We wash rooftop and ground-mounted solar arrays under contract. Crews with hand brushes are slow and have to walk on sloping wet roofs. We want a battery-powered, remote-controlled robot that drives over the panels and washes them.

1. Wash at least 1,000 m² an hour on straight runs, forwards or backwards, without turning round at the end of a row.
2. Work on slopes up to 15 degrees. Cross 100 mm gaps between panels, and frames and clamps that stand 10 mm above the glass.
3. Only soft material may touch the glass. With batteries it weighs at most 65 kg, and two people carry it.
4. It travels whole in a van bay 1,450 mm wide, 1,200 mm long and 350 mm high.
5. Six hours' work on one charge, at 24 V and a mean of 200 W. Batteries change without tools.
6. Water comes from our 3/8 inch hoses, whose quick coupling has a G1/2 thread. Use at most 8 l/min at 2.5 bar. The water circuit must hold 10 bar. The hose may pull on its coupling with 100 N.
7. A safety rope must be able to hold the robot with 2,500 N, at any heading, from level to straight up.
8. It must notice a roof edge ahead or astern. It must stop and stay put if radio or power fails, and have a stop button on board. Radio range is 100 m.
9. Protection IP65; -10 to 50 °C, in full sun.
10. We expect 300 a year, at a factory cost of 4,000 dollars or less, with tooling written off over two years.

The maker is a mid-sized equipment builder with an assembly hall and a test roof. Within a day's drive it has suppliers for castings, machining, plastics, rubber, sheet metal, extrusions, forgings, springs, electronics and surface treatment.

# The design

**What the roof asks of the drive**

I size the drive for 65 kg and 20 degrees, not 15, because a sagging array has steeper places. The slope takes 65 × 9.81 × 0.342 = 218 N, the hose 100 N, and rolling about a tenth of the weight, 60 N. That makes 378 N.

Four wheels are the cheap answer. A wheel of 154 mm diameter, about what fits under a low body, drops 18 mm into a 100 mm gap and then has to climb out against a panel edge. Tracks bridge it. With 308 mm between pulley centres and the weight near the middle, a track spans 154 mm before it tips. The slope takes about 27 mm of that. A full hose pull, 262 mm above the glass, takes another 100 × 262 / 474 = 55 mm at 50 kg. That leaves 72 mm, so in a wider gap the brush at the low end has to prop the robot.

Each track has a 100 W geared motor that gives 12 N m, 25 at peak, on a 48-tooth pulley of 8 mm pitch. The pitch radius is 61 mm, so two tracks pull 393 N steadily and about 820 N at peak. Turning on the slope adds scrubbing, and the peak torque is there for those few seconds. At 60 rpm the robot covers 0.384 m/s.

The pulley is cup-shaped. Its bearing housing reaches inside, so the belt's middle lies only 5.5 mm from the centre of the outer bearing, and the gearhead carries torque alone. Three acetal wheels per side press the lower run onto the glass. Studded neoprene pads are all that the tracks set on it.

**Two brushes, and where their motors go**

A single brush in the middle leaves track prints behind it. One at each end means that the last thing over the glass is always a brush, in either direction. A 1,100 mm roller gives 1.1 × 0.384 × 3,600 = 1,520 m² an hour.

The van bay decides the brush drive. A 144 mm motor in line with the roller, beyond its bearing and a coupling, ends about 758 mm from the middle. The heads are alike and turned end for end, so that makes 1,516 mm, which is too wide. I put the motor behind the roller, 120 mm away, and join them with a 15 mm toothed belt, one to one. Width over the drive covers is now 1,296 mm. At 300 rpm the 130 mm brush sweeps at 2 m/s, with 4 N m rated at the roller.

A rigid head would catch on frames. Each head therefore hangs on two pins and swings 10 degrees either way, which lifts or lowers the brush by about 20 mm. It needs no actuator: its weight lays it on two M8 screws that set the bristle depth. At full depth the ramped end plates still clear the glass by 16 mm, so a 10 mm clamp passes under them. The rubber flap hangs under 3 mm clear.

The brush core is polypropylene. Over 30 °C its 1,100 mm grow by about 5 mm, or 2.5 mm at each end. The 6 mm cross pins that drive it stand in 12 mm slots, which allow 3 mm either way. The hood's screw holes are 9 mm round 6 mm sleeves for the same reason.

**One pivot for hose and rope**

Hose and rope both trail, and on separate anchors they would wind round each other. I put the hose arm and a bought swivel hoist ring on one vertical spindle. The bay's height keeps its bearings inside the body.

A level catch of 2,500 N acts 292 mm above the glass, 100 mm above the upper bearing. The bearings are 41 mm apart, so they see 8.6 and 6.1 kN. The double-row 3205 above is rated for 14 kN static and the 6205 below for 7.6. At the upper bearing's top face the hollow 25 mm journal sees 2,500 × 0.09 = 225 N m on 1,450 mm³, or 155 MPa. Inside the bearing it peaks at about 172 MPa. I choose 420 stainless for it, which even annealed yields at about 345.

Water comes in from the arm, enters the same spindle sideways under the crown and runs down through it to a tee for the two heads. O-rings only seal, and a weep hole drains leakage before it reaches the bearings. The 22 mm arm sees 56 MPa with 100 N at the end of its coupling. A plain seat takes the bending, not the thread.

**Power, stopping and leads**

Six hours at 200 W is 1.2 kWh. Lead-acid at about 35 Wh/kg would weigh 34 kg, half the allowance. Two lithium packs of 24 V and 26 Ah hold 1.25 kWh in 7 kg. They stand under a hinged lid with a hand latch, and a strap and push-in plugs free them.

Spring brakes shut when power fails. The stop button, or half a second without radio, drops the main contactor and the drivers' enable inputs, so a motor driven downhill cannot hold its own brake open. With the hose pulling downhill too, that descent returns (165 + 100 − 60) × 0.384 = 79 W at 15 degrees and 99 W at 20, before gear losses. Two brake choppers of 50 W absorb it, because the packs' ideal diodes let nothing back.

Edge sensors look down 330 mm ahead of the tracks' last contact. A permitted gap uses up 100 mm before the controller may call it an edge, which leaves 230 mm, or 0.6 s, to stop.

Each head has one plug and one water port on the body's end wall, with slack across the pivot. Its spray pipe has six nozzles.

**What 300 a year will pay for**

The cost aim settles the covers. A steel injection mould for a hood 1,164 mm long would be spread over only 1,200 hoods. Vacuum-forming needs one cheap tool per cover. It asks for sloping flanks, rounded edges and trimming on a flat plane, and the covers are drawn that way. ASA stands the sun and, unlike a metal shell, lets the radio through. The belt case is small and needs screw bosses, which forming can't give, so that one is injection-moulded.

A cast chassis has the same tooling trouble. The frame is laser-cut 5052: a bent 4 mm tub between 8 mm side plates, welded, with the drive bores machined afterwards so that distortion doesn't reach them. The swivel's bridge is screwed in through 8 mm holes, which absorb the weldment's scatter.

Bars are sawn and drilled, shafts turned, head arms and lugs milled. Pulleys are cut from toothed bar. At 16,800 pads a year a compression mould pays. Motors, drivers, belts, brushes and bearings are bought.

**Order of work**

Weld, bore and coat the frame, then fit wheels, drives and electrics. The swivel is built on its bridge and lowered in. The endless belts go on from the side, with the idlers slid back 25 mm and the outer plates off. Shell, arm and heads follow. For service, a head comes off after two pins, a plug and a hose. Belt tension is set from outside with the shell on.

**Against the brief**

1. Output: met, 1,520 m² an hour on straight runs in both directions.
2. Slope: torque met, as 15 degrees take 165 + 100 + 60 = 325 N of the steady 393. Grip to be tested: with the full hose pull, a 50 kg robot needs a friction of 0.48 on wet glass. 10 mm clamps: met, with 16 mm under the end plates. 100 mm gaps: met by geometry with a slack hose; with the full hose pull on the slope, missed, as the tracks alone manage 72 mm and propping on the brush is untested. The pulleys must stand about 400 mm apart, a tenth more than the bare 2 × (100 + 27 + 55) = 364 mm, because mass and balance are estimates and a hose that slopes to the glass also presses the low end down. That makes frame and robot 92 mm longer, and the crossing must then be tested with the hose pulling.
3. Soft contact: met by pads and bristles. Mass: I estimate 50 kg from robots of its kind, carried by one flush pull on each side; longer tracks and larger packs will use some of the 15 kg in hand, so the pieces' masses must be summed before release and the first robot weighed.
4. Van bay: met. It is 1,296 mm wide, 994 mm long (1,082 with the arm astern) and 304 mm high (340 with the rope eye upright). The longer tracks bring the length to 1,174 mm at most.
5. Six hours: missed. At 200 W new packs manage it on paper, but with only 4 % in hand, so in frost or with age they will fall short. The packs must hold more; how much has to be worked out from their cells' losses at -10 °C and with age, and it will cost mass and room under the lid. Two brushes at full rated torque alone take 250 W, so heavy dirt shortens the day. Toolless battery change: met.
6. Water: the G1/2 coupling fits. Flow is about 6 l/min at 2.5 bar, an estimate to be tested, as is holding 10 bar. Hose pull: met at 56 MPa, as 6061-T6 yields at about 276 and bears about 97 in fatigue.
7. Rope: the hoist ring is rated for 300 kg in every direction, and spindle and bearings hold by calculation, the lower bearing with only a quarter in hand. Post, bridge and frame are to be tested with a proof pull.
8. Edge stop, brakes and radio range: to be tested. Stop button: met.
9. IP65: to be tested. Heat: missed at shell and hood. Over 30 °C its corner screws, 241 mm from the middle, need 241 × 0.000072 × 30 = 0.52 mm and have 0.5, and sun on black ASA adds more. The hood's end screws, 558 mm out, need 1.2 of their 1.5 mm, and the sun uses up the rest. Shell and hood need wider holes. Cold: the water freezes, so I must ask the buyer whether -10 °C is for washing or only for storage. The electrics are to be tested.
10. Cost: not costed; a priced parts list with tooling is due before release. Formed covers, cut sheet and bought drives serve it.

Two weak spots stay open. Nothing watches the sides, so the rope is the guard against a sideways slide; unless the buyer, whom I must still ask, agrees to that, side sensors must be added. And nothing senses obstacles: 820 N at the middle of a head's 8 × 30 mm front rail would bend it, so the operator must steer clear until a stiffer rail or a bumper switch is fitted.

The model that follows still has the short tracks and the 26 Ah packs. I won't release it until both are changed, because the frame has to be drawn round them. The wider holes and the rail's remedy aren't in it yet either.

design.py (build123d, millimetres) builds the pieces and their assembly, and ends with product, the parts list, where each made piece names the folder of its shop programs. Its other words: bodies: what moves as one, the first standing still; joins: how the copies of a body hold; joints: a tree, each at 0 in the pose drawn; stops: copies that meet at the end of a range; couples: gears, screws, belts and cables; rolls: how it runs on the floor; cables: drawn only; order: each copy with the way it comes from, and how far; show: about six seconds of the product at work; along: threaded on before the wire is fixed; yearly: how many are made in a year; spec: the ratings, loads, sizes and flows of such a product; drives: what moves each axis. Part 1 of 4:

FILE: design.py
"""Tracked solar panel washer with two roller brushes. x runs along the rollers, -y is forward, the glass is z = 0."""

import functools
import math
from collections import namedtuple

from build123d import *


# A round piece is a row of (diameter, z where that step ends); a cover's flank is a row of (distance from the middle, z).
SIDES = (1, -1)  # right, left
X, Y, Z = Vector(1, 0, 0), Vector(0, 1, 0), Vector(0, 0, 1)
ON_FLOOR = (Align.CENTER, Align.CENTER, Align.MIN)
HANGING = (Align.CENTER, Align.CENTER, Align.MAX)
PITCH = {3: 0.5, 4: 0.7, 5: 0.8, 6: 1.0, 8: 1.25, 10: 1.5}  # ISO metric coarse
CLEAR = {3: 3.4, 4: 4.5, 5: 5.5, 6: 6.6, 8: 9.0}
G18, G14, G12 = (9.73, 0.907), (13.16, 1.337), (20.96, 1.814)  # ISO 228 pipe threads, sealed with PTFE tape: diameter, pitch
PANEL_THREAD = (16, 1.5)
LEAD_IN, PANEL_NUT = 0.5, 4
WASHER = {3: (7, 3.2, 0.5), 4: (9, 4.3, 0.8), 5: (10, 5.3, 1), 6: (12, 6.4, 1.6), 12: (24, 13, 2.5)}  # ISO 7089: outer, bore, thickness
HUB_WASHER = (22, 6.6, 2)
LIMITER, SHELL_LIMITER, HOOD_LIMITER = (6, 4.2, 1), 11, 14  # flanged sleeves that the covers' screws clamp: sleeve, bore, flange thickness; flanges

# ---------------------------------------------------------------- frame
SIDE_T, SIDE_IN, SIDE_HALF, SIDE_LOW, EAVE = 8, 144, 220, 24, 158
SIDE_OUT = SIDE_IN + SIDE_T
GASKET_T, GASKET_GAP = 3, 2  # lid and shell squeeze their foam by a third
TUB_T, TUB_BEND, TUB_HALF, TUB_LOW = 4, 6, 215, 28
DECK_T, DECK_HALF, DECK_IN, DECK_REAR = 4, 160, 141, 195  # the deck shuts the tub under the shell's eaves
TUB_TOP = EAVE - GASKET_GAP - DECK_T
FLOOR, WALL_IN = TUB_LOW + TUB_T, TUB_HALF - TUB_T
CORNER_PLATE = (40, 50)  # behind each head arm: it leads the head's weight into the side plate
DRAINS, DRAIN_D = [(i * 128, j * 187) for i in SIDES for j in SIDES], 10  # a one-way valve in each corner, so that one lies lowest on any slope
PORT_Z, PORT_X, PLUG_X = 122, 22, -16  # fittings in the end walls
SWITCH_X, SWITCH_Z, SWITCH_THREAD, SWITCH_KEY = -87, 130, (22, 1.5), (43, 59)  # the main switch's wing stands out beyond the eave
LEDGE, LEDGE_BOLT = (90, 12, 20), 36  # a bar on each side plate that the bridge lies on: length, height, width
BRIDGE_W, BRIDGE_T, BRIDGE_Z, BRIDGE_GAP = 60, 15, 120, 5  # it ends short of both side plates and passes the deck's opening
BRIDGE_HALF, BRIDGE_BOLT, BRIDGE_HOLE = SIDE_IN - BRIDGE_GAP, (131, 22), 8  # the wide holes take up 2 mm of the welded frame's width either way
BRIDGE_BOLTS, LEDGE_Z = [(i * BRIDGE_BOLT[0], j * BRIDGE_BOLT[1]) for i in SIDES for j in SIDES], BRIDGE_Z - LEDGE[1] / 2
PACK, PACK_Y = (140, 96, 156), (-137, -40)  # 42 cells 21700 in two layers; to charge, the front pack lifts out through the hatch, then the rear one slides forward
PACK_STEP, PACK_PLUG, PACK_SPIGOT = (22, 28), (30, 18, 18), (14, 10)  # the plug stands in a step of the top and pulls straight up through the hatch
PACK_SOCKET = (-40, (PACK_STEP[0] - PACK[1]) / 2, PACK[2] - PACK_STEP[1])
TRAY_T, TRAY_BEND, TRAY_H, TRAY_X, TRAY_Y, TRAY_CORNER = 2, 2, 78, 71, 98.5, 6  # half sizes inside the flanges
TRAY_AT = sum(PACK_Y) / 2
STRAP_W, STRAP_T, STRAP_SLOT_Z = 25, 1.5, 62
BOX, BOX_Y, BOX_WALL, BOX_EAR, BOX_POST, BOX_LID = (124, 100, 54), 120, 3, 69, (56, 44), 5  # sealed box of the control board
GLAND_Z, GLANDS = 30, [(x, -1) for x in (-40, -20, 0, 20, 40)] + [(x, 1) for x in (-33, -11, 11, 33)]
BOARD, BOARD_T, BOARD_Z, BOARD_HOLE, SOCKET_ROW = (100, 84), 1.6, 9, (45, 19), 31
BOARD_HOLES = [(i * BOARD_HOLE[0], j * BOARD_HOLE[1]) for i in SIDES for j in SIDES]
CONTACTOR, CONTACTOR_AT, CONTACTOR_EAR = (44, 44, 58), (100, -160), 30
FUSE, FUSE_AT, FUSE_EAR = (26, 92, 26), (-92, -90), 53
BRANCH, BRANCH_AT, BRANCH_EAR = (26, 64, 26), (92, -70), 39
EAR_T, FLOOR_STUD = 3, (4, 14)
FLOOR_BOLTS = [*[(i * BOX_EAR, BOX_Y + j * 30) for i in SIDES for j in SIDES],
               *[(x, y + j * ear) for (x, y), ear in ((CONTACTOR_AT, CONTACTOR_EAR), (FUSE_AT, FUSE_EAR), (BRANCH_AT, BRANCH_EAR)) for j in SIDES]]
DRIVER, DRIVER_AT, DRIVER_EAR = (126, 50, 26), (-125, 123), 69  # cooled by the side plates
CHOPPER, CHOPPER_AT, CHOPPER_EAR = (80, 34, 24), (136, 133), 46  # one for each driver; the side plates take the braking heat

# ---------------------------------------------------------------- tracks
TRACK_IN, TRACK_W, PULLEY_Y, AXLE_Z = 163, 85, 154, 77
TRACK_X = TRACK_IN + TRACK_W / 2
TRACK_PITCH, PULLEY_TEETH, PULLEY_D = 8, 48, 120.86  # 1000-8M belt on toothed pulley bar 48-8M, ISO 13050
PULLEY_GROOVE = (2.65, 3.6, 0.9)  # round 8M groove: radius, depth, radius of the tips
BELT_BACK, BELT_TOOTH = 66, (2.55, 3.38)  # round 8M tooth: radius, height
BELT_LAND = PULLEY_D / 2
RIDGE_W, RIDGE_H, GROOVE_W, GROOVE_D, POCKET_D = 10, 6, 11, 107, 101  # guide ridge and its groove
PADS, PAD_L, PAD_BASE, STUD = 28, 31, 4, (10, 13.5, 15)  # the thin base bends with the belt; stud: size, pitch across, pitch along
PAD_H = AXLE_Z - BELT_BACK
MAIN_BEARING, SMALL_BEARING, SEAL = (20, 42, 12), (10, 26, 8), (20, 35, 7)  # 6004-2RS and 6000-2RS in stainless, DIN 3760
PILOT_D, HOUSING_BOLT, FLANGE_T = 50, 24, 8
SPIGOT, GEARHEAD_PILOT = 4, 2  # they stand 2 mm apart in the side plate, so both flanges clamp it however thick it is rolled
HOUSING_X = SIDE_OUT - SPIGOT
HOUSING_OUTSIDE = [(PILOT_D - 0.04, SPIGOT), (80, SPIGOT + FLANGE_T), (54, 67)]  # it reaches into the pulley, under the belt's pull
METAL_GRIP, PLASTIC_GRIP, SHAFT_GRIP, SEAL_GRIP = 0.02, 0.1, 0.01, 0.2  # interference: N7 seat, acetal, k5 shaft, rubber
MAIN_SEAT, MAIN_JOURNAL, END_PLAY = MAIN_BEARING[1] - METAL_GRIP, MAIN_BEARING[0] + SHAFT_GRIP, 0.2
SLIP = 0.01  # the ring that turns under the load is pressed, the other slides (g6 axle, H7 bore), so no press goes through the balls
HOUSING_INSIDE = [(MAIN_BEARING[1] + SLIP, 58), (32, 60), (SEAL[1], 67)]
CIRCLIP, CIRCLIP_GROOVE = (37, 1.75, 8), (44.5, 4, 1.85)  # DIN 472 for a 42 bore: inside, thickness, gap; its groove: diameter, from the mouth, width
HOUSING_BOLTS = [(i * HOUSING_BOLT, j * HOUSING_BOLT) for i in SIDES for j in SIDES]
GEARHEAD, GEARHEAD_BORE, TRACK_MOTOR_D, TRACK_MOTOR_L = (70, 62), 14, 60, 160
SHAFT_X, HUB_D = 106, 16
DRIVE_SHAFT = [(GEARHEAD_BORE - 0.04, 40), (MAIN_JOURNAL, 60), (25, 88), (MAIN_JOURNAL, 111), (HUB_D - 0.04, 136)]  # its bearings have 0.25 of end play behind the circlip; it ends short of the hub's face, so the end screw clamps
Key = namedtuple("Key", "w length at depth")  # DIN 6885 A; at: its middle along the shaft; depth: of the shaft's keyway
MOTOR_KEY, PULLEY_KEY, ROLLER_KEY = Key(5, 28, 19, 3), Key(5, 20, 123.5, 3), Key(4, 16, 96, 2.5)
DRIVE_PULLEY_INSIDE = [(POCKET_D, 54), (HUB_D, 80), (POCKET_D, TRACK_W)]
IDLER_INSIDE = [(POCKET_D, 24), (MAIN_SEAT, 36), (36, 49), (MAIN_SEAT, 61), (POCKET_D, TRACK_W)]
DRIVE_WEB, IDLER_WEB = (25, 31, 6), (20, 36, 8)  # lightening holes: diameter, radius, count
OUTER_X, OUTER_T, OUTER_R = 253, 3, 55  # the outer plate guards both pulleys and their nips
SCALLOP_Y, SCALLOP_R, SCALLOP_H = (-88, -28, 28, 88), 22, 7
TAKE_UP, SLACKEN, OUTER_SLACKEN = 4, 25, 14  # the idler's axle slides forward to tighten the belt; slid back, it lets the ridge pass over both pulleys
SLIDE, SLIDE_ENDS, SLIDE_PILOT = 20, (-48, 40), (12, 5)  # square bar that carries the axle's inner end and covers its slot
SLIDE_X, DRAW_SCREW, DRAW_SEAL = SIDE_IN - SLIDE / 2, 45, (11, 6.2, 1.5)  # a screw through the front wall draws it forward
IDLER_AXLE_X, IDLER_BORE, IDLER_SCREW = SIDE_IN - SLIDE_PILOT[1] + 1, 8.5, 140  # one screw from outside clamps both ends of the hollow axle
IDLER_AXLE = [(SLIDE_PILOT[0] - 0.2, SIDE_OUT - IDLER_AXLE_X), (30, 24), (25, TRACK_IN + IDLER_INSIDE[0][1] - IDLER_AXLE_X), (MAIN_BEARING[0] - SLIP, OUTER_X - IDLER_AXLE_X)]
IDLER_SPACER, AXLE_COLLAR = (25, 20.2, OUTER_X - TRACK_IN - IDLER_INSIDE[3][1] - END_PLAY), (23, 8.4, 12)  # outer, bore, length
JACK, JACK_Y, JACK_BOLT, JACK_SCREW = (16, 40, 16), -119, 13, 40  # it pushes the axle's outer end
WHEEL_D, WHEEL_W, WHEEL_GROOVE, WHEEL_Y = 48, 80, (12, 40), (-50, 0, 50)
WHEEL_Z, WHEEL_X = AXLE_Z - BELT_LAND + BELT_TOOTH[1] + WHEEL_D / 2, TRACK_X - WHEEL_W / 2
WHEEL_INSIDE = [(SMALL_BEARING[1] - PLASTIC_GRIP, SMALL_BEARING[2]), (22, WHEEL_W - SMALL_BEARING[2]), (SMALL_BEARING[1] - PLASTIC_GRIP, WHEEL_W)]  # its shoulders are shut in between the bearings
WHEEL_AXLE = [(14, WHEEL_X - SIDE_OUT), (SMALL_BEARING[0] - SLIP, OUTER_X - SIDE_OUT)]
WHEEL_SPACER = (14, 10.2, OUTER_X - WHEEL_X - WHEEL_W - END_PLAY)
PULL, PULL_FLANGE, PULL_SCREW, PULL_Z = (92, 34, 24), (128, 46, 2), 55, 102  # the body is carried by two flush pulls
STANDOFF_D, STANDOFFS = 14, [(-PULL_SCREW, PULL_Z), (PULL_SCREW, PULL_Z)]
TIES = [(y, WHEEL_Z) for y in WHEEL_Y] + STANDOFFS

# ---------------------------------------------------------------- shell
ROOF, SHELL_WALL, TRIM_WALL, LID_WALL, EDGE_R = 210, 2.7, 2.5, 2.8, 6  # walls after forming
BOND = 0.15  # film of adhesive sealant under the trims and the hinge
SHELL_SIDE = [(88, ROOF), (136, 184), (142, EAVE)]
SHELL_NOSE = [(30, ROOF), (208, 195), (231, 179), (233, EAVE)]
CHIN_FRONT, CHIN_SIDE = [(222, 175), (245, 171), (247, EAVE)], [(108, 175), (114, EAVE)]  # the nose steps down to a ledge along the trims' front edge
SHELL_TAIL = [(190, ROOF), (243, 198), (253, EAVE)]
SHELL_FLANGE = [(114, -253), (163, -214), (163, 216), (124, 259)]  # right half, seen from above
SHELL_SEAL = [(109, -244), (DECK_IN, -218), (DECK_IN, 225), (119, 250)]  # inner edge of the gasket under the flange
SHELL_SCREW_Y, SHELL_HOLE = (-190, -70, 70, 190), 7  # the holes let the shell grow in the sun
TRIM = [(54, -226), (106, -229), (131, -200), (132, -10), (118, 70), (131, 126), (130, 216), (110, 237), (84, 234), (54, 198), (58, 110), (46, 60),
        (46, -34), (89, -80), (89, -184), (64, -209), (54, -211)]  # the right orange panel, seen from above
LID, LID_H = [(60, -174), (85, -150), (85, -54), (40, -6)], 9  # right half, on the slope of the nose
HATCH = [(57, -165), (76, -146), (76, -58), (36, -15)]
LATCH_Y, LATCH_CAM, CAM_RAMP = -38, 33, (1.8, 20)  # the ramp round the cam (height, angle) draws the lid down onto its gasket
HINGE_AT, HINGE_W, HINGE_T, HINGE_SCREW, LID_OPEN = (-180, 8), 56, 5, 18, 100
LAMP_Y, LAMP_Z, LAMP_SEAL = 150, ROOF + 0.8, (24, PANEL_THREAD[0], 1)  # its nut squeezes the seal by a fifth
STOP_X, STOP_Z, STOP_BEHIND = 85, 178, 38  # the stop button faces astern from the tail's end, so it is pushed along under the hose arm's sweep
STOP_SEAL, STOP_SEAL_SET = (30, SWITCH_THREAD[0], LAMP_SEAL[2]), LAMP_Z - ROOF
ROOF_HOLE, ROOF_COLLAR = 30, (38, 24.6, 3)  # a rubber collar keeps the rain out of the spindle's hole

# ---------------------------------------------------------------- hose swivel and rope anchor: two ball bearings carry arm and rope, O-rings only seal
SWIVEL_Y, ARM_Z, ARM_ANGLE, ARM_L, ARM_D, ARM_BORE, ARM_START = 40, 262, 24, 465, 22, 14, 22
ARM_THREAD_L, ARM_ENGAGED, ARM_SEAT = 19, 15, (ARM_D - 0.1, 39)  # G1/2 at both ends; the plain seat behind the inner thread takes the bending
HOSE_ARM = [(G12[0], ARM_THREAD_L), ARM_SEAT, (ARM_D, ARM_L - ARM_THREAD_L), (G12[0], ARM_L)]
SWIVEL_BEARING, NECK_BEARING = (25, 52, 15), (25, 52, 20.6)  # 6205-2RS below, 3205-2RS above; a catch of 2500 N asks 6.1 and 8.6 kN of their static 7.6 and 14
SEAL_BORE, WATERWAY, O_RING, KNUCKLE_RING, CROWN_RING = 18, 12, (15.5, 1.5), (22.5, 1.5), (20.5, 1.5)
POST_W, POST_Z, POST_L, POST_BOLT, POST_SEAL_Z, WEEP_D = 60, 109, 93, 23, 18, 3  # square; what passes the O-rings leaves by the weep hole, under the bearings
POST_PILOT = (24.9, BRIDGE_Z + BRIDGE_T - POST_Z)  # it reaches down through the bridge
POST_INSIDE = [(SEAL_BORE, 30), (45, 34), (SWIVEL_BEARING[1] + SLIP, POST_L)]
POST_BOLTS = [(i * POST_BOLT, j * POST_BOLT) for i in SIDES for j in SIDES]  # in the corners of both ends
CAP_BORE, CAP_T, CAP_SINK = POST_INSIDE[1][0], 4, 9.1  # the cap holds the upper bearing down against the water's thrust and the rope
SPINDLE_Z, SWIVEL_JOURNAL = POST_Z + POST_SEAL_Z + 1, SWIVEL_BEARING[0] + SHAFT_GRIP
SWIVEL_BEARING_Z = (POST_Z + POST_INSIDE[1][1], POST_Z + POST_L - END_PLAY - NECK_BEARING[2])
KNUCKLE_Z, KNUCKLE_TOP, KNUCKLE_T, KNUCKLE_BACK, KNUCKLE_NOSE, NOSE_H = 222, 283, 32, 20, 59, 28
KNUCKLE_BORE, KNUCKLE_LEAD, SPINDLE_TOP = SWIVEL_BEARING[0], 0.8, KNUCKLE_TOP - 3  # the hoist ring's bolt clamps the knuckle's crown on the spindle's end
OUTLET, CROWN_REBATE = (6, 258), 1.2
CROWN_PIN, CROWN_PIN_AT, CROWN_PIN_IN = (2.5, 8), -7.3, 5.5  # a spring pin in the spindle's end keeps the outlet in line with the arm
SEAL_PLAY = 0.3  # on the diameter of the spindle's nose: it stays clear of the seal bore as the spindle tilts in its bearings
SPINDLE = [(d, z - SPINDLE_Z) for d, z in (
    (SEAL_BORE - SEAL_PLAY, SWIVEL_BEARING_Z[0]), (SWIVEL_JOURNAL, SWIVEL_BEARING_Z[0] + SWIVEL_BEARING[2]), (31, SWIVEL_BEARING_Z[1]),
    (SWIVEL_JOURNAL, SWIVEL_BEARING_Z[1] + NECK_BEARING[2]), (KNUCKLE_BORE - 0.05, SPINDLE_TOP - CROWN_REBATE), (CROWN_RING[0] + 0.1, SPINDLE_TOP))]  # pump-shaft steel; the catch bends it with 155 MPa
O_RING_Z, KNUCKLE_RING_Z, O_RING_GROOVE = (3.5, 7.5), 248 - SPINDLE_Z, 2
SPINDLE_GROOVES = [(size[0] + 0.1, z - O_RING_GROOVE / 2, z + O_RING_GROOVE / 2) for size, zs in ((O_RING, O_RING_Z), (KNUCKLE_RING, [KNUCKLE_RING_Z])) for z in zs]
# The safety rope's hoist ring turns on the swivel's axis above the arm and tilts into the pull, so the rope passes over all that stands on the roof
HOIST_THREAD, HOIST_BASE, HOIST_BUSH, HOIST_HEAD = (8, 14), (25, 2.5), (14, 15), (22, 21)  # M8 and its length; diameter and top of each step
HOIST_PIVOT, HOIST_BODY, BAIL_BAR, BAIL_R, BAIL_LEG, BAIL_PIN = 9, 24, 9, 17, 26, 6

# ---------------------------------------------------------------- head; y is measured from the roller's axis toward the body
ROLLER_Y, ROLLER_L, ROLLER_D, TUFT_ROWS = 370, 1100, 130, 24
ROLLER_Z = ROLLER_D / 2  # parked on the height screws, with the bristles unbent; backing the screws out lowers the head by up to 10 degrees and bends them up to 20 mm
TUBE_D, TUBE_WALL, CROSS_PIN_D, CROSS_PIN_X, STUB_X = 38, 1.5, 6, 535, 520
CORE_SLOT = 12  # the cross pins drive the brush's core in slots of this length, so it grows and shrinks freely along the tube
IDLE_STUB, STUB_HOLLOW = [(TUBE_D - 2 * TUBE_WALL - 0.3, 30), (26, 42.5), (19.96, 65)], (25, 27)
DRIVE_STUB = [*IDLE_STUB[:2], (19.96, 80), (11.96, 107)]
HOOD_Y, HOOD_WALL, CROWN, SHOULDER, HOOD_HALF, SKIRT = -4, 2.9, 164, 122, 76, 82
HOOD_SECTION = [(27, CROWN), (HOOD_HALF, SHOULDER), (HOOD_HALF, SKIRT)]
HOOD_END = [(566, CROWN), (579, 142), (582, SKIRT)]
HUMP_SECTION = [(22, CROWN + 10), (HOOD_HALF + 3, SHOULDER + 2), (HOOD_HALF + 3, SKIRT)]
HUMP_X = (118, 158, 178, 200)  # where the raised middle ends: on top, on the crown, at the shoulder, on the skirt
HOOD_SLOT, HOOD_SCREW_X, HOOD_SCREW_Z, CROWN_SCREW = (170, 10), (-470, -250, 250, 470), 92, 13
HOOD_HOLE = 9  # the hood grows 1.3 mm each way in the sun and slides under the flanges
PLATE_T, BEAM_HALF = 8, 554
PLATE_OUT = BEAM_HALF + PLATE_T
BEAM, BEAM_Y, BEAM_Z, BEAM_PORT = (20, 40), 79, 62, 4.2  # 20 x 40 profile, slot 6
BEAM_FACE, BEAM_TOP, BEAM_SLOTS = BEAM_Y + BEAM[0] / 2, BEAM_Z + BEAM[1] / 2, (BEAM_Z - 10, BEAM_Z + 10)
T_SLOT = [(3.1, 0), (3.1, 1.8), (5.5, 1.8), (5.5, 3.4), (2.8, 6.1)]  # half width, depth
RAIL, RAIL_Z, RAIL_ENDS = (8, 30), 81, (73, 89)
RAIL_FACE = HOOD_Y - HOOD_HALF + HOOD_WALL
RAIL_Y = RAIL_FACE + RAIL[0] / 2
SKID_Z = 37  # the plates' lower edges are ramps that end at the height of the brush's core, so a step lifts the head
END_PLATE = [(RAIL_FACE, 60), (-8, SKID_Z), (82, SKID_Z), (91, 44), (91, 82), (68, 104), (68, 119), (21, CROWN - HOOD_WALL), (-28, CROWN - HOOD_WALL), (RAIL_FACE, 118)]
BEARING_BOLT, BEARING_EAR, INSERT_D, INSERT_SCREW = 35.5, 8, 30, 19.3  # two-bolt flange unit 004
FLAP_T, FLAP_Z, BAR_T, BAR_H, CLAMP_Z = 3, (36, 80), 4, 15, 70  # the flap keeps the splash in; at full depth it hangs just clear of the glass
BAR_FACE = RAIL_FACE - FLAP_T - BAR_T
PIPE_D, PIPE_BORE, PIPE_Y, PIPE_Z, CLIP_X, CLIP_T = 14, 8, -95, 83, (-520, -340, -70, 70, 340, 520), 3  # bore and clips
NOZZLE_X, NOZZLE_DIP, NOZZLE_THREAD, ORIFICE = range(-460, 461, 184), 30, 4, 0.8  # they wet the glass ahead of the brush in fans 230 mm wide or more, 6 l/min in all at 2.5 bar
NOZZLE_WAY = (-Y).rotate(Axis.X, NOZZLE_DIP)  # each is set in thread sealant with its slot along the pipe
ELBOW_DIP = 35  # the hose passes under the hood's skirt and over the bearing
HOSE_D, LEAD_D, TIE_X, TIE_Y, TIE_Z, TIE_T = 8, 4, (300, 500), 96, 58, 2.5  # clips on the beam's back for the hose and the sensors' lead
SENSOR_X, SENSOR, SENSOR_Y, SENSOR_SCREW, BRACKET_SCREW = (-182, 182), (36, 20, 14), -114, 11, 14
BRACKET_W, BRACKET_T, BRACKET_Z, BRACKET_OUT, BRACKET_WINDOW, WINDOW_Y = 46, 2.5, (63, 94), 43, (30, 8), -99
CLAMP_X = sorted([*CLIP_X, *[x + i * BRACKET_SCREW for x in SENSOR_X for i in SIDES]])
GUARD_T, GUARD_Y, GUARD_TOP, GUARD_HALF, GUARD_X = 1.5, 66, 113, 552, (-500, -220, 220, 500)
PIVOT, PIVOT_D, PIVOT_SWING, WALL_Y = (118, 106), 12, 10, ROLLER_Y - TUB_HALF
ARM_X, ARM_T, ARM_BOLT_Z, LUG_FOOT, LUG_R, BUSH_D, BUSH_FLANGE = 106, 16, (100, 128), 10.5, 13, 16, 1.5
ARM_MID = ARM_X + ARM_T / 2
PIVOT_BUSH, BUSH_BORE = [(20, BUSH_FLANGE), (BUSH_D + PLASTIC_GRIP, BUSH_FLANGE + ARM_T - 0.5)], PIVOT_D + 0.1
LUG_X = ARM_X + ARM_T + BUSH_FLANGE + 0.2
TOE, BUFFER, HEIGHT_SCREW = (104, 118, 53), (10, 3), 40  # the arm's toe: front, back, bottom
PIVOT_PIN, PIN_HOLE = [(18, 4), (PIVOT_D - 0.08, 48)], (2.6, 41.7)
PIN_LOCK = 110  # a set screw in the lug, at this angle, makes the pin turn in the bush
BRUSH_PITCH, BRUSH_TEETH, BRUSH_CENTRES, BRUSH_RISE, BRUSH_BELT_W = 5, 24, 120, 21, 15  # 360-5M belt
BRUSH_LAND, BRUSH_TOOTH, PULLEY_SCREW = 18.5, (2.6, 1.4, 1.9), BRUSH_BELT_W + 8
BRUSH_MOTOR_D, BRUSH_MOTOR_L, MOTOR_BOLT, MOTOR_PILOT, MOTOR_SLIDE = 56, 144, 15, 28, 5
MOTOR_BOLTS = [(i * MOTOR_BOLT, j * MOTOR_BOLT) for i in SIDES for j in SIDES]
SPACER, SPACERS = (12, 5.5, 24), [(22, 93), (56, 46), (56, 92)]
CASE_X = PLATE_OUT + SPACER[2]
CASE_OUT, BRUSH_PULLEY_X = CASE_X + PLATE_T, STUB_X + DRIVE_STUB[2][1]
CASE_R, CASE_H, CASE_WALL, CASE_DRAFT, CASE_BOSSES = (27, 31.5), 39, 2.5, 1.5, (38, 82)  # radii at the roller and the motor
COVER_TOP, COVER_WALL, COVER_CUT, COVER_SCREW_Y = 146, 2.6, (-584, 78), (60, 95)
COVER_SEAL, COVER_SEAL_SET = (9, 4.3, 1), 0.8  # rubber washer under each cover screw, and its thickness when squeezed
COVER_FRONT = [(-50, COVER_TOP), (29, 117), (38, 76)]
COVER_BACK = [(136, COVER_TOP), (144, 138), (151, 97)]
COVER_OUTER, COVER_INNER = [(620, COVER_TOP), (624, 76)], [(-440, COVER_TOP), (-430, 76)]
BAND_TOP = COVER_TOP + 6  # the cover's outer end is a raised band
BAND_FRONT, BAND_BACK = [(-48, BAND_TOP), (31, 121), (41, 76)], [(138, BAND_TOP), (147, 141), (154, 97)]
BAND_OUTER, BAND_INNER = [(632, BAND_TOP), (645, 136), (648, 76)], [(-604, BAND_TOP), (-594, 76)]
COVER_PITCH = math.atan2(COVER_TOP - COVER_FRONT[1][1], COVER_FRONT[1][0] - COVER_FRONT[0][0])
CASE_TOP, CASE_KNEE, CASE_SLOPE = COVER_TOP - COVER_WALL, COVER_WALL * math.tan(COVER_PITCH / 2) - COVER_FRONT[0][0], 76  # the cover lies on this edge
CASE_PLATE = [(-10, SKID_Z), (-32, 52), (-32, 88), (CASE_KNEE - CASE_SLOPE, CASE_TOP - CASE_SLOPE * math.tan(COVER_PITCH)), (CASE_KNEE, CASE_TOP), (132, CASE_TOP),
              (140, 135), (145, 104), (145, 84), (70, SKID_Z)]


# ================================================================ places
def axis(point, way, across=None):
    """A place whose z points along way."""
    return Location(Plane(point, across, way) if across else Plane(point, z_dir=way))


def outward(side, x, y, z):
    return axis((side * x, y, z), side * X, Y)


def inward(side, x, y, z):
    return axis((side * x, y, z), -side * X, Y)


def upright(x):
    """For a plate that is drawn in y and z."""
    return Location(Plane.YZ.offset(x))


def flat_on(y, way):
    """For a strip that is drawn in x and z and stands against a face at y."""
    return axis((0, y, 0), way * Y, -way * X)


def swung(y, z, angle):
    """A point of the head after it has risen by angle about its pivot."""
    c, s, u, v = math.cos(math.radians(angle)), math.sin(math.radians(angle)), y - PIVOT[0], z - PIVOT[1]
    return PIVOT[0] + u * c + v * s, PIVOT[1] - u * s + v * c


def both_halves(half):
    return [*half, *[(-x, y) for x, y in reversed(half)]]


def slope(a, b, way):
    """The plane through two points (distance along way, z) of a section; it faces out and up."""
    return Plane(way * a[0] + Z * a[1], z_dir=way * (a[1] - b[1]) + Z * (b[0] - a[0]))


def flanks(section, *ways):
    return [slope(a, b, way) for way in ways for a, b in zip(section, section[1:])]


def corner_facets(a, b, c, ys=SIDES):
    """The plane through three points, repeated in the quarters."""
    planes = []
    for i in SIDES:
        for j in ys:
            p, q, r = (Vector(i * x, j * y, z) for x, y, z in (a, b, c))
            normal = (q - p).cross(r - p)
            planes.append(Plane(p, z_dir=normal if normal.X * i > 0 else -normal))
    return planes


def belt_places(teeth, pitch, centres, count, start=0.0):
    """Even places round the pitch line of a belt on two like pulleys: locations on the line between the pulleys' centres, with x along the way out."""
    wrap, radius = teeth * pitch / 2, teeth * pitch / math.tau
    loop, places = 2 * (centres + wrap), []
    for k in range(count):
        s, turn = start + k * loop / count, 0
        if s >= loop / 2:
            s, turn = s - loop / 2, 180
        if s <= centres / 2:
            along, angle = s, -90
        elif s <= centres / 2 + wrap:
            along, angle = centres / 2, math.degrees((s - centres / 2) / radius) - 90
        else:
            along, angle = centres + wrap - s, 90
        places.append(Rot(0, 0, turn) * Pos(along, 0, 0) * Rot(0, 0, angle))
    return places


HEADS = [Rot(0, 0, turn) * Pos(0, -ROLLER_Y, 0) for turn in (0, 180)]  # front, rear
ENDS = [Rot(0, 0, turn) for turn in (0, 180)]
BELT_LINE = Pos(0, 0, ROLLER_Z) * Rot(BRUSH_RISE, 0, 0)  # y runs from the roller to its motor
LID_PLANE = Plane((0, -SHELL_NOSE[0][0], ROOF), X, slope(*SHELL_NOSE[:2], -Y).z_dir)
NOSE_PLANE = Plane((0, -SHELL_NOSE[1][0], SHELL_NOSE[1][1]), X, slope(*SHELL_NOSE[1:3], -Y).z_dir)
ON_LID, ON_NOSE = LID_PLANE.location, NOSE_PLANE.location
STERN = slope(*SHELL_TAIL[1:], Y)
ON_STERN = axis(STERN.origin + X * STOP_X + X.cross(STERN.z_dir) * (STOP_Z - STERN.origin.Z) / STERN.z_dir.Y, STERN.z_dir, X)
HOOD_RIM = Plane((0, -HOOD_HALF, SKIRT), X, (0, SKIRT - SHOULDER + 2, 2 * HOOD_HALF))
COVER_RIM = Plane((0, -COVER_FRONT[-1][0], COVER_FRONT[-1][1]), X, (0, COVER_FRONT[-1][1] - COVER_BACK[-1][1], COVER_FRONT[-1][0] + COVER_BACK[-1][0]))
SHELL_RIM = Plane.XY.offset(EAVE)
SWING = Pos(0, SWIVEL_Y, 0) * Rot(0, 0, 180 + ARM_ANGLE)  # x runs out along the hose arm
PAD_PLACES = belt_places(PULLEY_TEETH, TRACK_PITCH, 2 * PULLEY_Y, PADS)
LID_TOP, HINGE_LEAF_Y, NOSE_LEAF_Y = GASKET_GAP + LID_H, LID[0][1] + LID_H + 8, -13
BACK_OUT = PIVOT[0] - BEAM_FACE - ((PIVOT[0] - BEAM_FACE) - (PIVOT[1] - BEAM_Z + 3.4) * math.sin(math.radians(PIVOT_SWING))) / math.cos(math.radians(PIVOT_SWING))  # of the height screws, to full depth
NOSE_UNDER = [swung(y, BEAM_TOP + GUARD_T + BUFFER[1], PIVOT_SWING) for y in (BEAM_Y - 4, BEAM_Y + 18)]
BUFFER_AT = swung(BEAM_Y + 2, BEAM_TOP + GUARD_T + BUFFER[1], PIVOT_SWING)

SHELL_FACETS = [Plane.XY.offset(ROOF), *flanks(SHELL_SIDE, X, -X), *flanks(SHELL_NOSE, -Y), *flanks(SHELL_TAIL, Y),
                *corner_facets((110, -247, EAVE), (142, -221, EAVE), (128, -216, 186), [1]), *corner_facets((120, 253, EAVE), (142, 228, EAVE), (130, 230, 186), [1])]
CHIN_FACETS = [*flanks(CHIN_FRONT, -Y), *flanks(CHIN_SIDE, X, -X), Plane((0, -SHELL_NOSE[1][0], 0), z_dir=Y)]
HOOD_FACETS = [Plane.XY.offset(CROWN), *flanks(HOOD_SECTION, -Y), *flanks(HOOD_SECTION[:2], Y), *flanks(HOOD_END, X, -X)]
HUMP_FACETS = [Plane.XY.offset(HUMP_SECTION[0][1]), *flanks(HUMP_SECTION, -Y), *flanks(HUMP_SECTION[:2], Y), *flanks([(HUMP_X[0], HUMP_SECTION[0][1]), (HUMP_X[1], CROWN)], X, -X),
               *corner_facets((HUMP_X[0], *HUMP_SECTION[0]), (HUMP_X[1], *HOOD_SECTION[0]), (HUMP_X[2], *HUMP_SECTION[1])),
               *corner_facets((HUMP_X[2], *HUMP_SECTION[1]), (HUMP_X[2], *HUMP_SECTION[2]), (HUMP_X[3], *HOOD_SECTION[1]), [-1])]
COVER_FACETS = [Plane.XY.offset(COVER_TOP), *flanks(COVER_FRONT, -Y), *flanks(COVER_BACK, Y), *flanks(COVER_OUTER, -X), *flanks(COVER_INNER, X)]
BAND_FACETS = [Plane.XY.offset(BAND_TOP), *flanks(BAND_FRONT, -Y), *flanks(BAND_BACK, Y), *flanks(BAND_OUTER, -X), *flanks(BAND_INNER, X)]
LID_OUTLINE = both_halves(LID)
LID_FACETS = [Plane.XY.offset(LID_H), *[Plane(a, z_dir=(Vector(b) - Vector(a)).cross(Z).normalized() + 0.5 * Z) for a, b in zip(LID_OUTLINE, LID_OUTLINE[1:] + LID_OUTLINE[:1])]]
COVER_SLOPE = slope(*COVER_FRONT[:2], -Y)
COVER_SCREWS = [*[(Vector(0, y, COVER_TOP), Z) for y in COVER_SCREW_Y], ((COVER_SLOPE.origin + Vector(0, -COVER_FRONT[1][0], COVER_FRONT[1][1])) / 2, COVER_SLOPE.z_dir)]
COVER_SCREWS = [(point - X * (CASE_X + PLATE_T / 2), way) for point, way in COVER_SCREWS]

# ================================================================ drilled holes
Drilled = namedtuple("Drilled", "at along d depth thread tapped sink ream", defaults=(None, 0, 0, 0))


def plain(at, along, d, depth, sink=0, ream=0):
    return Drilled(Vector(at), Vector(along), d, depth, sink=sink, ream=ream)


def tapped(at, along, size, length, depth=None):
    """size: a coarse metric size or (diameter, pitch)."""
    d, pitch = size if isinstance(size, tuple) else (size, PITCH[size])
    return Drilled(Vector(at), Vector(along), round(d - pitch, 1), depth or length + 3 * pitch, (d, pitch), length)


def seen_from(plane, holes):
    return [h._replace(at=plane.to_local_coords(h.at), along=plane.to_local_coords(plane.origin + h.along)) for h in holes]


def on_belt_line(u, v=0):
    point = (BELT_LINE * Pos(0, u, v)).position
    return point.Y, point.Z


SIDE_HOLES = [*[tapped((y + i * ear, z, SIDE_T), -Z, 4, SIDE_T + 2, SIDE_T + 4) for (y, z), ear in ((DRIVER_AT, DRIVER_EAR), (CHOPPER_AT, CHOPPER_EAR)) for i in SIDES],
              *[tapped((y, TUB_TOP, SIDE_T / 2), -Y, 4, 12) for y in SHELL_SCREW_Y]]
SIDE_CLEARANCE = [*[(PULLEY_Y + u, AXLE_Z + v, CLEAR[5]) for u, v in HOUSING_BOLTS], *[(y, z, CLEAR[6]) for y, z in TIES],
                  *[(SWIVEL_Y + i * LEDGE_BOLT, LEDGE_Z, CLEAR[6]) for i in SIDES]]
SIDE_HOLES += [plain((y, z, SIDE_T), -Z, d, SIDE_T + 3) for y, z, d in SIDE_CLEARANCE]
WALL_HOLES = [*[(i * ARM_MID, z, CLEAR[8]) for i in SIDES for z in ARM_BOLT_Z], *[(x, PORT_Z, PANEL_THREAD[0] + 0.4) for x in (PORT_X, PLUG_X)]]  # as on the front wall
FRONT_HOLES = [*WALL_HOLES, (SWITCH_X, SWITCH_Z, SWITCH_THREAD[0] + 0.4), *[(i * SLIDE_X, AXLE_Z, CLEAR[6]) for i in SIDES]]
REAR_HOLES = [(-x, z, d) for x, z, d in WALL_HOLES]
FLOOR_HOLES = [*[(x, y, FLOOR_STUD[0]) for x, y in FLOOR_BOLTS], *[(x, y, DRAIN_D) for x, y in DRAINS]]
LEDGE_HOLES = [*[tapped((i * LEDGE_BOLT, 0, 0), -Z, 6, LEDGE[2] + 2, LEDGE[2] + 5) for i in SIDES],
               *[tapped((i * BRIDGE_BOLT[1], LEDGE[1] / 2, BRIDGE_BOLT[0] - SIDE_IN), -Y, 6, LEDGE[1] + 2, LEDGE[1] + 5) for i in SIDES]]
BRIDGE_HOLES = [plain((0, 0, BRIDGE_T), -Z, POST_PILOT[0] + 0.1, BRIDGE_T + 9, POST_PILOT[0] + 1.1),
                *[plain((x, y, BRIDGE_T), -Z, d, BRIDGE_T + 4) for bolts, d in ((POST_BOLTS, CLEAR[6]), (BRIDGE_BOLTS, BRIDGE_HOLE)) for x, y in bolts]]
HOUSING_HOLES = [plain((x, y, HOUSING_OUTSIDE[1][1]), -Z, CLEAR[5], FLANGE_T + 3) for x, y in HOUSING_BOLTS]
POST_HOLES = [*[tapped((x, y, POST_PILOT[1]), Z, 6, 17) for x, y in POST_BOLTS], *[tapped((x, y, POST_L), -Z, 4, 10) for x, y in POST_BOLTS],
              plain((0, POST_W / 2, POST_INSIDE[1][1] - 2), -Y, WEEP_D, 10)]
POST_PORT = tapped((0, 0, 0), Z, G14, 13)  # G1/4 for the tee
CAP_HOLES = [plain((x, y, CAP_T), -Z, CLEAR[4], CAP_T + 3, CAP_SINK) for x, y in POST_BOLTS]
SPINDLE_WATERWAY = plain((0, 0, 0), Z, WATERWAY, OUTLET[1] + 2.5 - SPINDLE_Z)
SPINDLE_TAP = tapped((0, 0, SPINDLE[-1][1]), -Z, HOIST_THREAD[0], 13, 17.2)._replace(sink=HOIST_THREAD[0] + 0.6)  # blind, so the thread stays dry
SPINDLE_HOLES = [plain((SPINDLE[-2][0] / 2, 0, OUTLET[1] - SPINDLE_Z), -X, OUTLET[0], 15), plain((CROWN_PIN_AT, 0, SPINDLE[-1][1]), -Z, CROWN_PIN[0], CROWN_PIN_IN + 1)]
KNUCKLE_RISE, KNUCKLE_H, KNUCKLE_DEPTH, KNUCKLE_THREAD_X = ARM_Z - KNUCKLE_Z, KNUCKLE_TOP - KNUCKLE_Z, SPINDLE_TOP - KNUCKLE_Z, ARM_START + ARM_ENGAGED
KNUCKLE_FOOT, KNUCKLE_MOUTH = (0, 0, KNUCKLE_T / 2), (KNUCKLE_NOSE, KNUCKLE_RISE, KNUCKLE_T / 2)
KNUCKLE_HOLES = [plain(KNUCKLE_MOUTH, -X, ARM_D - 0.15, KNUCKLE_NOSE - KNUCKLE_THREAD_X + 6.5, ARM_D + 1, ARM_D), tapped((KNUCKLE_THREAD_X, KNUCKLE_RISE, KNUCKLE_T / 2), -X, G12, ARM_ENGAGED + 2, 26),
                 plain(KNUCKLE_MOUTH, -X, ARM_BORE, KNUCKLE_NOSE - 4),
                 *[plain((x, KNUCKLE_H, KNUCKLE_T / 2), -Y, d, 8) for x, d in ((0, HOIST_THREAD[0] + 0.4), (CROWN_PIN_AT, CROWN_PIN[0] + 0.3))]]
SLIDE_HOLES = [plain((0, 0, SLIDE / 2), -Z, SLIDE_PILOT[0], SLIDE_PILOT[1] + 0.3 * SLIDE_PILOT[0]), tapped((0, 0, -SLIDE / 2), Z, 8, SLIDE - 3, SLIDE + 3),
               tapped((SLIDE_ENDS[0], 0, 0), X, 6, 36)]
JACK_HOLES = [tapped((JACK[0] / 2, 0, JACK[2] / 2), -X, 6, JACK[0] + 2, JACK[0] + 5), *[tapped((0, i * JACK_BOLT, JACK[2]), -Z, 5, JACK[2] + 2, JACK[2] + 4) for i in SIDES]]
ARM_HOLES = [*[tapped((WALL_Y, z, ARM_T / 2), -X, 8, 16) for z in ARM_BOLT_Z], tapped((TOE[0], BEAM_Z, ARM_T / 2), X, 8, TOE[1] - TOE[0] + 3, TOE[1] - TOE[0] + 6)]
LOCK_WAY = X.rotate(Axis.Z, PIN_LOCK)
LUG_HOLES = [*[plain((BEAM_FACE, z, ARM_T / 2), X, CLEAR[5], LUG_FOOT + 3) for z in BEAM_SLOTS],
             tapped(Vector(*PIVOT, ARM_T / 2) + LOCK_WAY * LUG_R, -LOCK_WAY, 5, 10, 12)]
BEAM_HOLES = [tapped((i * BEAM_HALF, 0, z - BEAM_Z), -i * X, 5, 15) for i in SIDES for z in BEAM_SLOTS]
RAIL_HOLES = [*[tapped((i * BEAM_HALF, 0, z - RAIL_Z), -i * X, 4, 11) for i in SIDES for z in RAIL_ENDS],
              *[tapped((x, -RAIL[0] / 2, z - RAIL_Z), Y, 4, RAIL[0] + 2, RAIL[0] + 4) for xs, z in ((CLAMP_X, CLAMP_Z), (HOOD_SCREW_X, HOOD_SCREW_Z)) for x in xs]]
END_PLATE_HOLES = [*[plain((BEAM_Y, z, PLATE_T), -Z, CLEAR[5], PLATE_T + 3) for z in BEAM_SLOTS], *[plain((RAIL_Y, z, PLATE_T), -Z, CLEAR[4], PLATE_T + 3) for z in RAIL_ENDS],
                   *[tapped((i * BEARING_BOLT, ROLLER_Z, PLATE_T), -Z, 8, PLATE_T + 3, PLATE_T + 6) for i in SIDES],
                   *[tapped((y, z, PLATE_T), -Z, 5, PLATE_T + 2, PLATE_T + 4) for y, z in SPACERS],
                   *[tapped((HOOD_Y + i * CROWN_SCREW, CROWN - HOOD_WALL, PLATE_T / 2), -Y, 4, 10) for i in SIDES]]
CASE_PLANE = Plane.YZ.offset(-CASE_OUT)
CASE_PLATE_HOLES = [*[plain((y, z, 0), Z, CLEAR[5], PLATE_T + 3, sink=11.3) for y, z in SPACERS], *[tapped((*on_belt_line(u), 0), Z, 4, PLATE_T + 2, PLATE_T + 4) for u in CASE_BOSSES],
                    *seen_from(CASE_PLANE, [tapped(point - way * COVER_WALL, -way, 4, 9) for point, way in COVER_SCREWS])]
PIPE_HOLES = [*[tapped((i * PLATE_OUT, 0, 0), -i * X, G18, 10) for i in SIDES], *[tapped(X * x + NOZZLE_WAY * PIPE_D / 2, -NOZZLE_WAY, 5, 6, 9) for x in NOZZLE_X]]
BAR_HOLES = [plain((x, 0, BAR_T), -Z, CLEAR[4], BAR_T + 3) for x in CLAMP_X]
TUBE_HOLES = [plain((i * CROSS_PIN_X, TUBE_D / 2, 0), -Y, CROSS_PIN_D, TUBE_D + 4) for i in SIDES]
STUB_HOLES = [plain((IDLE_STUB[0][0] / 2, 0, CROSS_PIN_X - STUB_X), -X, CROSS_PIN_D, IDLE_STUB[0][0] + 4)]
PIN_HOLES = [plain((PIVOT_D / 2, 0, PIN_HOLE[1]), -X, PIN_HOLE[0], PIVOT_D + 2)]
HOOD_HOLES = seen_from(HOOD_RIM, [*[plain((x, -HOOD_HALF, HOOD_SCREW_Z), Y, HOOD_HOLE, 6.5) for x in HOOD_SCREW_X],
                                  *[plain((i * (BEAM_HALF + PLATE_T / 2), j * CROWN_SCREW, CROWN), -Z, HOOD_HOLE, 6.5) for i in SIDES for j in SIDES]])
COVER_HOLES = seen_from(COVER_RIM, [plain(point, -way, CLEAR[4], 6) for point, way in COVER_SCREWS])
SHELL_SCREWS = [(i * (SIDE_IN + SIDE_T / 2), y) for i in SIDES for y in SHELL_SCREW_Y]
SHELL_HOLES = seen_from(SHELL_RIM, [*[plain((x, y, EAVE + SHELL_WALL), -Z, SHELL_HOLE, 6) for x, y in SHELL_SCREWS], plain((0, LAMP_Y, ROOF), -Z, PANEL_THREAD[0] + 0.5, 10),
                                    plain(ON_STERN.position, -STERN.z_dir, SWITCH_THREAD[0] + 0.5, 12),
                                    *[plain(NOSE_PLANE.from_local_coords((i * HINGE_SCREW, NOSE_LEAF_Y, 0)), -NOSE_PLANE.z_dir, CLEAR[3], 6) for i in SIDES]])
LID_HOLES = [plain((0, LATCH_Y, LID_H), -Z, PANEL_THREAD[0] + 0.5, 9), *[plain((i * HINGE_SCREW, HINGE_LEAF_Y, LID_H), -Z, CLEAR[3], 5) for i in SIDES]]


def end_taps(length, size, depth):
    return [tapped((0, 0, z), way, size, depth)._replace(sink=size + 0.6) for z, way in ((0, Z), (length, -Z))]


DRIVE_SHAFT_TAP = end_taps(DRIVE_SHAFT[-1][1], 6, 13)[1]
WHEEL_AXLE_TAPS = end_taps(WHEEL_AXLE[-1][1], 6, 15)


# ================================================================ sketches and features that several pieces share
def outline(points, radius=0, plane=Plane.XY):
    area = sum(a[0] * b[1] - a[1] * b[0] for a, b in zip(points, points[1:] + points[:1]))
    with BuildSketch(plane) as sketch:
        Polygon(*(points if area > 0 else points[::-1]), align=None)
        if radius:
            fillet(sketch.vertices(), radius)
    return sketch.sketch


def stepped(steps, bore=False, lead=LEAD_IN):
    """(radius, z) along a row of (diameter, z at its end), with a lead-in chamfer on every outer corner."""
    out, points = -1 if bore else 1, []
    points += [(steps[0][0] / 2 - out * lead, 0), (steps[0][0] / 2, lead)]
    for (d, z), (next_d, _) in zip(steps, steps[1:]):
        r, next_r, c = d / 2, next_d / 2, min(lead, abs(next_d - d) / 6)
        rising = (next_r - r) * out > 0
        if abs(next_d - d) < 0.4:  # too small for a shoulder: a short taper
            points += [(r, z - lead), (next_r, z)] if rising else [(r, z), (next_r, z + lead)]
        else:
            points += [(r, z), (next_r - out * c, z), (next_r, z + c)] if rising else [(r, z - c), (r - out * c, z), (next_r, z)]
    return points + [(steps[-1][0] / 2, steps[-1][1] - lead), (steps[-1][0] / 2 - out * lead, steps[-1][1])]


def section(outside, inside=None, lead=LEAD_IN):
    """Half the section of a round piece."""
    within = stepped(inside, True, lead) if inside else [(0, 0), (0, outside[-1][1])]
    return outline(stepped(outside, lead=lead) + within[::-1], plane=Plane.XZ)


def ring(outer, inner, low, high):
    return outline([(inner / 2, low), (outer / 2, low), (outer / 2, high), (inner / 2, high)], plane=Plane.XZ)


def drill(holes):
    for hole in holes:
        r = (hole.ream or hole.d) / 2
        side = [(r, 0), (r, hole.depth - 0.3 * hole.d), (0, hole.depth)]
        if hole.thread:
            length = min(hole.tapped, side[1][1] - 0.1)
            side = [(hole.thread[0] / 2, 0), (hole.thread[0] / 2, length), (r, length), *side[1:]]
        if hole.sink:
            side = [(hole.sink / 2, 0), (side[0][0], hole.sink / 2 - side[0][0]), *side[1:]]
        place = Plane(hole.at, z_dir=hole.along)
        cutter = outline([(0, -0.5), (side[0][0], -0.5), *side[bool(not hole.sink):]], plane=Plane(hole.at, place.x_dir, -place.y_dir))
        revolve(cutter, Axis(hole.at, hole.along), mode=Mode.SUBTRACT)

def rod(point, way, d, length, mode=Mode.ADD):
    with Locations(axis(point, way)):
        Cylinder(d / 2, length, align=ON_FLOOR, mode=mode)


def block(x, y, z, mode=Mode.ADD):
    """A box between pairs of coordinates."""
    with Locations((min(x), min(y), min(z))):
        Box(abs(x[1] - x[0]), abs(y[1] - y[0]), abs(z[1] - z[0]), align=Align.MIN, mode=mode)


def hexagon(across_flats, z):
    with BuildSketch(Plane.XY.offset(z)) as sketch:
        RegularPolygon(across_flats / 2, 6, major_radius=False)
    return sketch.sketch


def keyway(key, d):
    with BuildSketch(Plane((d / 2 - key.depth, 0, key.at), Z, X)) as sketch:
        SlotOverall(key.length, key.w)
    extrude(sketch.sketch, key.w, mode=Mode.SUBTRACT)


def hub_keyway(key, d):
    """How far from the axis the hub's keyway reaches."""
    return round(d / 2 - key.depth + key.w + 0.3, 1)


def faceted(facets, inset=0.0, radius=EDGE_R):
    """The solid under these facets with its edges rounded; inset: a face that lies so far inside it."""
    with BuildPart() as body:
        Box(1400, 700, 500)
        for plane in facets:
            split(bisect_by=plane.offset(-radius), keep=Keep.BOTTOM)
        offset(amount=radius - inset, kind=Kind.ARC)
    return body.part


def bent_strip(points, thickness, radius, plane):
    """The section of a bent sheet whose outer face runs through points; the sheet lies to their left."""
    corners = [Vector(p) for p in points]
    left = [Z.cross(b - a).normalized() * thickness for a, b in zip(corners, corners[1:])]
    inner = [corners[0] + left[0], *[p + a + b for p, a, b in zip(corners[1:], left, left[1:])], corners[-1] + left[-1]]
    with BuildSketch(plane) as sketch:
        add(outline([(p.X, p.Y) for p in corners + inner[::-1]]))
        for row, r in ((corners, radius + thickness), (inner, radius)):
            fillet([v for v in sketch.vertices() if any((Vector(v) - p).length < 1e-4 for p in row[1:-1])], r)
    return sketch.sketch


def tooth_places(teeth, pitch, centres):
    """Of a belt's teeth; one stands at the +x end."""
    return belt_places(teeth, pitch, centres, round(2 * centres / pitch) + teeth, (centres / 2 + teeth * pitch / 4) % pitch)


def belt_teeth(teeth, pitch, centres, land, tooth):
    """The inner face of a small toothed belt; its teeth are drawn straight-sided"""
    corners = [(land + 0.05, -tooth[0] / 2), (land - tooth[2], -tooth[1] / 2), (land - tooth[2], tooth[1] / 2), (land + 0.05, tooth[0] / 2)]
    return outline(carried(corners, tooth_places(teeth, pitch, centres)))


def carried(corners, places):
    return [tuple((place * Pos(x, y)).position)[:2] for place in places for x, y in corners]


def pulley_bar_sketch():
    """The section of the toothed bar; a groove lies on +x."""
    radius, depth, tip = PULLEY_GROOVE
    with BuildSketch() as sketch:
        Circle(BELT_LAND)
        with PolarLocations(BELT_LAND - depth + radius, PULLEY_TEETH):
            Circle(radius, mode=Mode.SUBTRACT)
        fillet(sketch.vertices(), tip)
    return sketch.sketch


# ================================================================ frame
def side_plate_sketch():
    with BuildSketch() as sketch:
        add(outline(both_halves([(SIDE_HALF - 8, SIDE_LOW), (SIDE_HALF, SIDE_LOW + 8), (SIDE_HALF, TUB_TOP)]), 2))
        with Locations(((SLACKEN - TAKE_UP) / 2 - PULLEY_Y, AXLE_Z)):
            SlotCenterToCenter(SLACKEN + TAKE_UP, IDLER_AXLE[0][0] + 0.4, mode=Mode.SUBTRACT)
    return sketch.sketch


def make_side_plate():
    with BuildPart() as plate:
        extrude(side_plate_sketch(), SIDE_T)
        rod((PULLEY_Y, AXLE_Z, 0), Z, PILOT_D, SIDE_T, Mode.SUBTRACT)
        drill(SIDE_HOLES)
    return plate.part


def make_tub():
    with BuildPart() as tub:
        path = [(-TUB_HALF, TUB_TOP), (-TUB_HALF, TUB_LOW), (TUB_HALF, TUB_LOW), (TUB_HALF, TUB_TOP)]
        extrude(bent_strip(path, TUB_T, TUB_BEND, Plane.YZ), SIDE_IN, both=True)
        for x, y, d in FLOOR_HOLES:
            rod((x, y, TUB_LOW), Z, d, TUB_T, Mode.SUBTRACT)
        for way, holes in ((-1, FRONT_HOLES), (1, REAR_HOLES)):
            for x, z, d in holes:
                rod((x, way * WALL_IN, z), way * Y, d, TUB_T, Mode.SUBTRACT)
    return tub.part


def deck_outline():
    """The shell's flange, cut back to clear the tracks."""
    return outline(both_halves([(min(x, DECK_HALF), y) for x, y in SHELL_FLANGE]), 10)


def deck_sketch():
    with BuildSketch() as sketch:
        add(deck_outline())
        add(outline(both_halves([(DECK_IN, -WALL_IN), (DECK_IN, DECK_REAR)]), 1.5), mode=Mode.SUBTRACT)
        with Locations(*SHELL_SCREWS):
            Circle(CLEAR[4] / 2, mode=Mode.SUBTRACT)
    return sketch.sketch


def make_deck():
    with BuildPart() as deck:
        extrude(deck_sketch(), DECK_T)
    return deck.part


def corner_plate_sketch():
    """Its origin lies between the arm's screws; x points to the side plate."""
    with BuildSketch() as sketch:
        with Locations((SIDE_IN - ARM_MID - CORNER_PLATE[0] / 2, 0)):
            RectangleRounded(*CORNER_PLATE, 3)
        with GridLocations(0, ARM_BOLT_Z[1] - ARM_BOLT_Z[0], 1, 2):
            Circle(CLEAR[8] / 2, mode=Mode.SUBTRACT)
    return sketch.sketch


def make_corner_plate():
    with BuildPart() as plate:
        extrude(corner_plate_sketch(), SIDE_T)
    return plate.part


def make_battery_tray():
    with BuildPart() as tray:
        for half, across, plane in ((TRAY_X, TRAY_Y, Plane.XZ), (TRAY_Y, TRAY_X, Plane.YZ)):
            out = half + TRAY_T
            extrude(bent_strip([(-out, TRAY_H), (-out, 0), (out, 0), (out, TRAY_H)], TRAY_T, TRAY_BEND, plane), across - TRAY_CORNER, both=True)
        with BuildSketch(Plane.XZ):
            with Locations((0, STRAP_SLOT_Z)):
                SlotCenterToCenter(STRAP_W + 1, 5)
        extrude(amount=TRAY_Y + TRAY_T, both=True, mode=Mode.SUBTRACT)
    return tray.part


def make_ledge():
    """z = 0 lies on the side plate; x runs along it."""
    with BuildPart() as ledge:
        Box(*LEDGE, align=HANGING)
        drill(LEDGE_HOLES)
    return ledge.part


def make_bridge():
    with BuildPart() as bridge:
        Box(2 * BRIDGE_HALF, BRIDGE_W, BRIDGE_T, align=ON_FLOOR)
        drill(BRIDGE_HOLES)
    return bridge.part


def make_swivel_post():
    bore = [(0, 0), (POST_PORT.d / 2, 0), (POST_PORT.d / 2, POST_SEAL_Z), (SEAL_BORE / 2, POST_SEAL_Z), *stepped(POST_INSIDE, True)[2:], (0, POST_L)]
    with BuildPart() as post:
        block((-POST_W / 2, POST_W / 2), (-POST_W / 2, POST_W / 2), (POST_PILOT[1], POST_L))
        revolve(section([(POST_PILOT[0], POST_PILOT[1] + 1)]), Axis.Z)
        revolve(outline(bore, plane=Plane.XZ), Axis.Z, mode=Mode.SUBTRACT)
        drill([POST_PORT, *POST_HOLES])
    return post.part


def bearing_cap_sketch():
    with BuildSketch() as sketch:
        RectangleRounded(POST_W, POST_W, 2)
        Circle(CAP_BORE / 2, mode=Mode.SUBTRACT)
    return sketch.sketch


def make_bearing_cap():
    with BuildPart() as cap:
        extrude(bearing_cap_sketch(), CAP_T)
        drill(CAP_HOLES)
    return cap.part


def make_spindle():
    with BuildPart() as spindle:
        revolve(section(SPINDLE), Axis.Z)
        for root, low, high in SPINDLE_GROOVES:
            revolve(ring(POST_W, root, low, high), Axis.Z, mode=Mode.SUBTRACT)
        drill([SPINDLE_WATERWAY, SPINDLE_TAP, *SPINDLE_HOLES])
    return spindle.part


def swivel_knuckle_sketch():
    """Its origin lies on the spindle's axis; x runs out along the hose arm, y up."""
    low, top, throat = KNUCKLE_RISE - NOSE_H / 2, KNUCKLE_RISE + NOSE_H / 2, KNUCKLE_T / 2
    neck = (throat + KNUCKLE_H - top, top)
    with BuildSketch() as sketch:
        add(outline([(-KNUCKLE_BACK, 0), (throat, 0), (throat, low), (KNUCKLE_NOSE, low), (KNUCKLE_NOSE, top), neck, (throat, KNUCKLE_H), (-KNUCKLE_BACK, KNUCKLE_H)]))
        for corner in ((throat, low), neck, (throat, KNUCKLE_H), (-KNUCKLE_BACK, KNUCKLE_H)):
            fillet(sketch.vertices().sort_by_distance(corner)[0], 6)
    return sketch.sketch


def make_swivel_knuckle():
    with BuildPart() as knuckle:
        extrude(swivel_knuckle_sketch(), KNUCKLE_T, dir=Z)
        rod(KNUCKLE_FOOT, Y, KNUCKLE_BORE, KNUCKLE_DEPTH, Mode.SUBTRACT)
        chamfer(knuckle.faces().sort_by(Axis.Y)[0].inner_wires()[0].edges(), KNUCKLE_LEAD)
        drill(KNUCKLE_HOLES)
    return knuckle.part


def make_hose_arm():
    with BuildPart() as arm:
        revolve(section(HOSE_ARM, lead=1), Axis.Z)
        rod((0, 0, 0), Z, ARM_BORE, ARM_L, Mode.SUBTRACT)
    return arm.part


def make_control_board():
    with BuildPart() as board:
        with BuildSketch():
            Rectangle(*BOARD)
            with Locations(*BOARD_HOLES):
                Circle(1.6, mode=Mode.SUBTRACT)
        extrude(amount=BOARD_T)
    return board.part


# ================================================================ running gear
def make_bearing_housing():
    with BuildPart() as housing:
        revolve(section(HOUSING_OUTSIDE, HOUSING_INSIDE), Axis.Z)
        rod((0, 0, CIRCLIP_GROOVE[1]), Z, CIRCLIP_GROOVE[0], CIRCLIP_GROOVE[2], Mode.SUBTRACT)
        drill(HOUSING_HOLES)
    return housing.part


def make_drive_shaft():
    with BuildPart() as shaft:
        revolve(section(DRIVE_SHAFT), Axis.Z)
        keyway(MOTOR_KEY, GEARHEAD_BORE)
        keyway(PULLEY_KEY, HUB_D)
        drill([DRIVE_SHAFT_TAP])
    return shaft.part
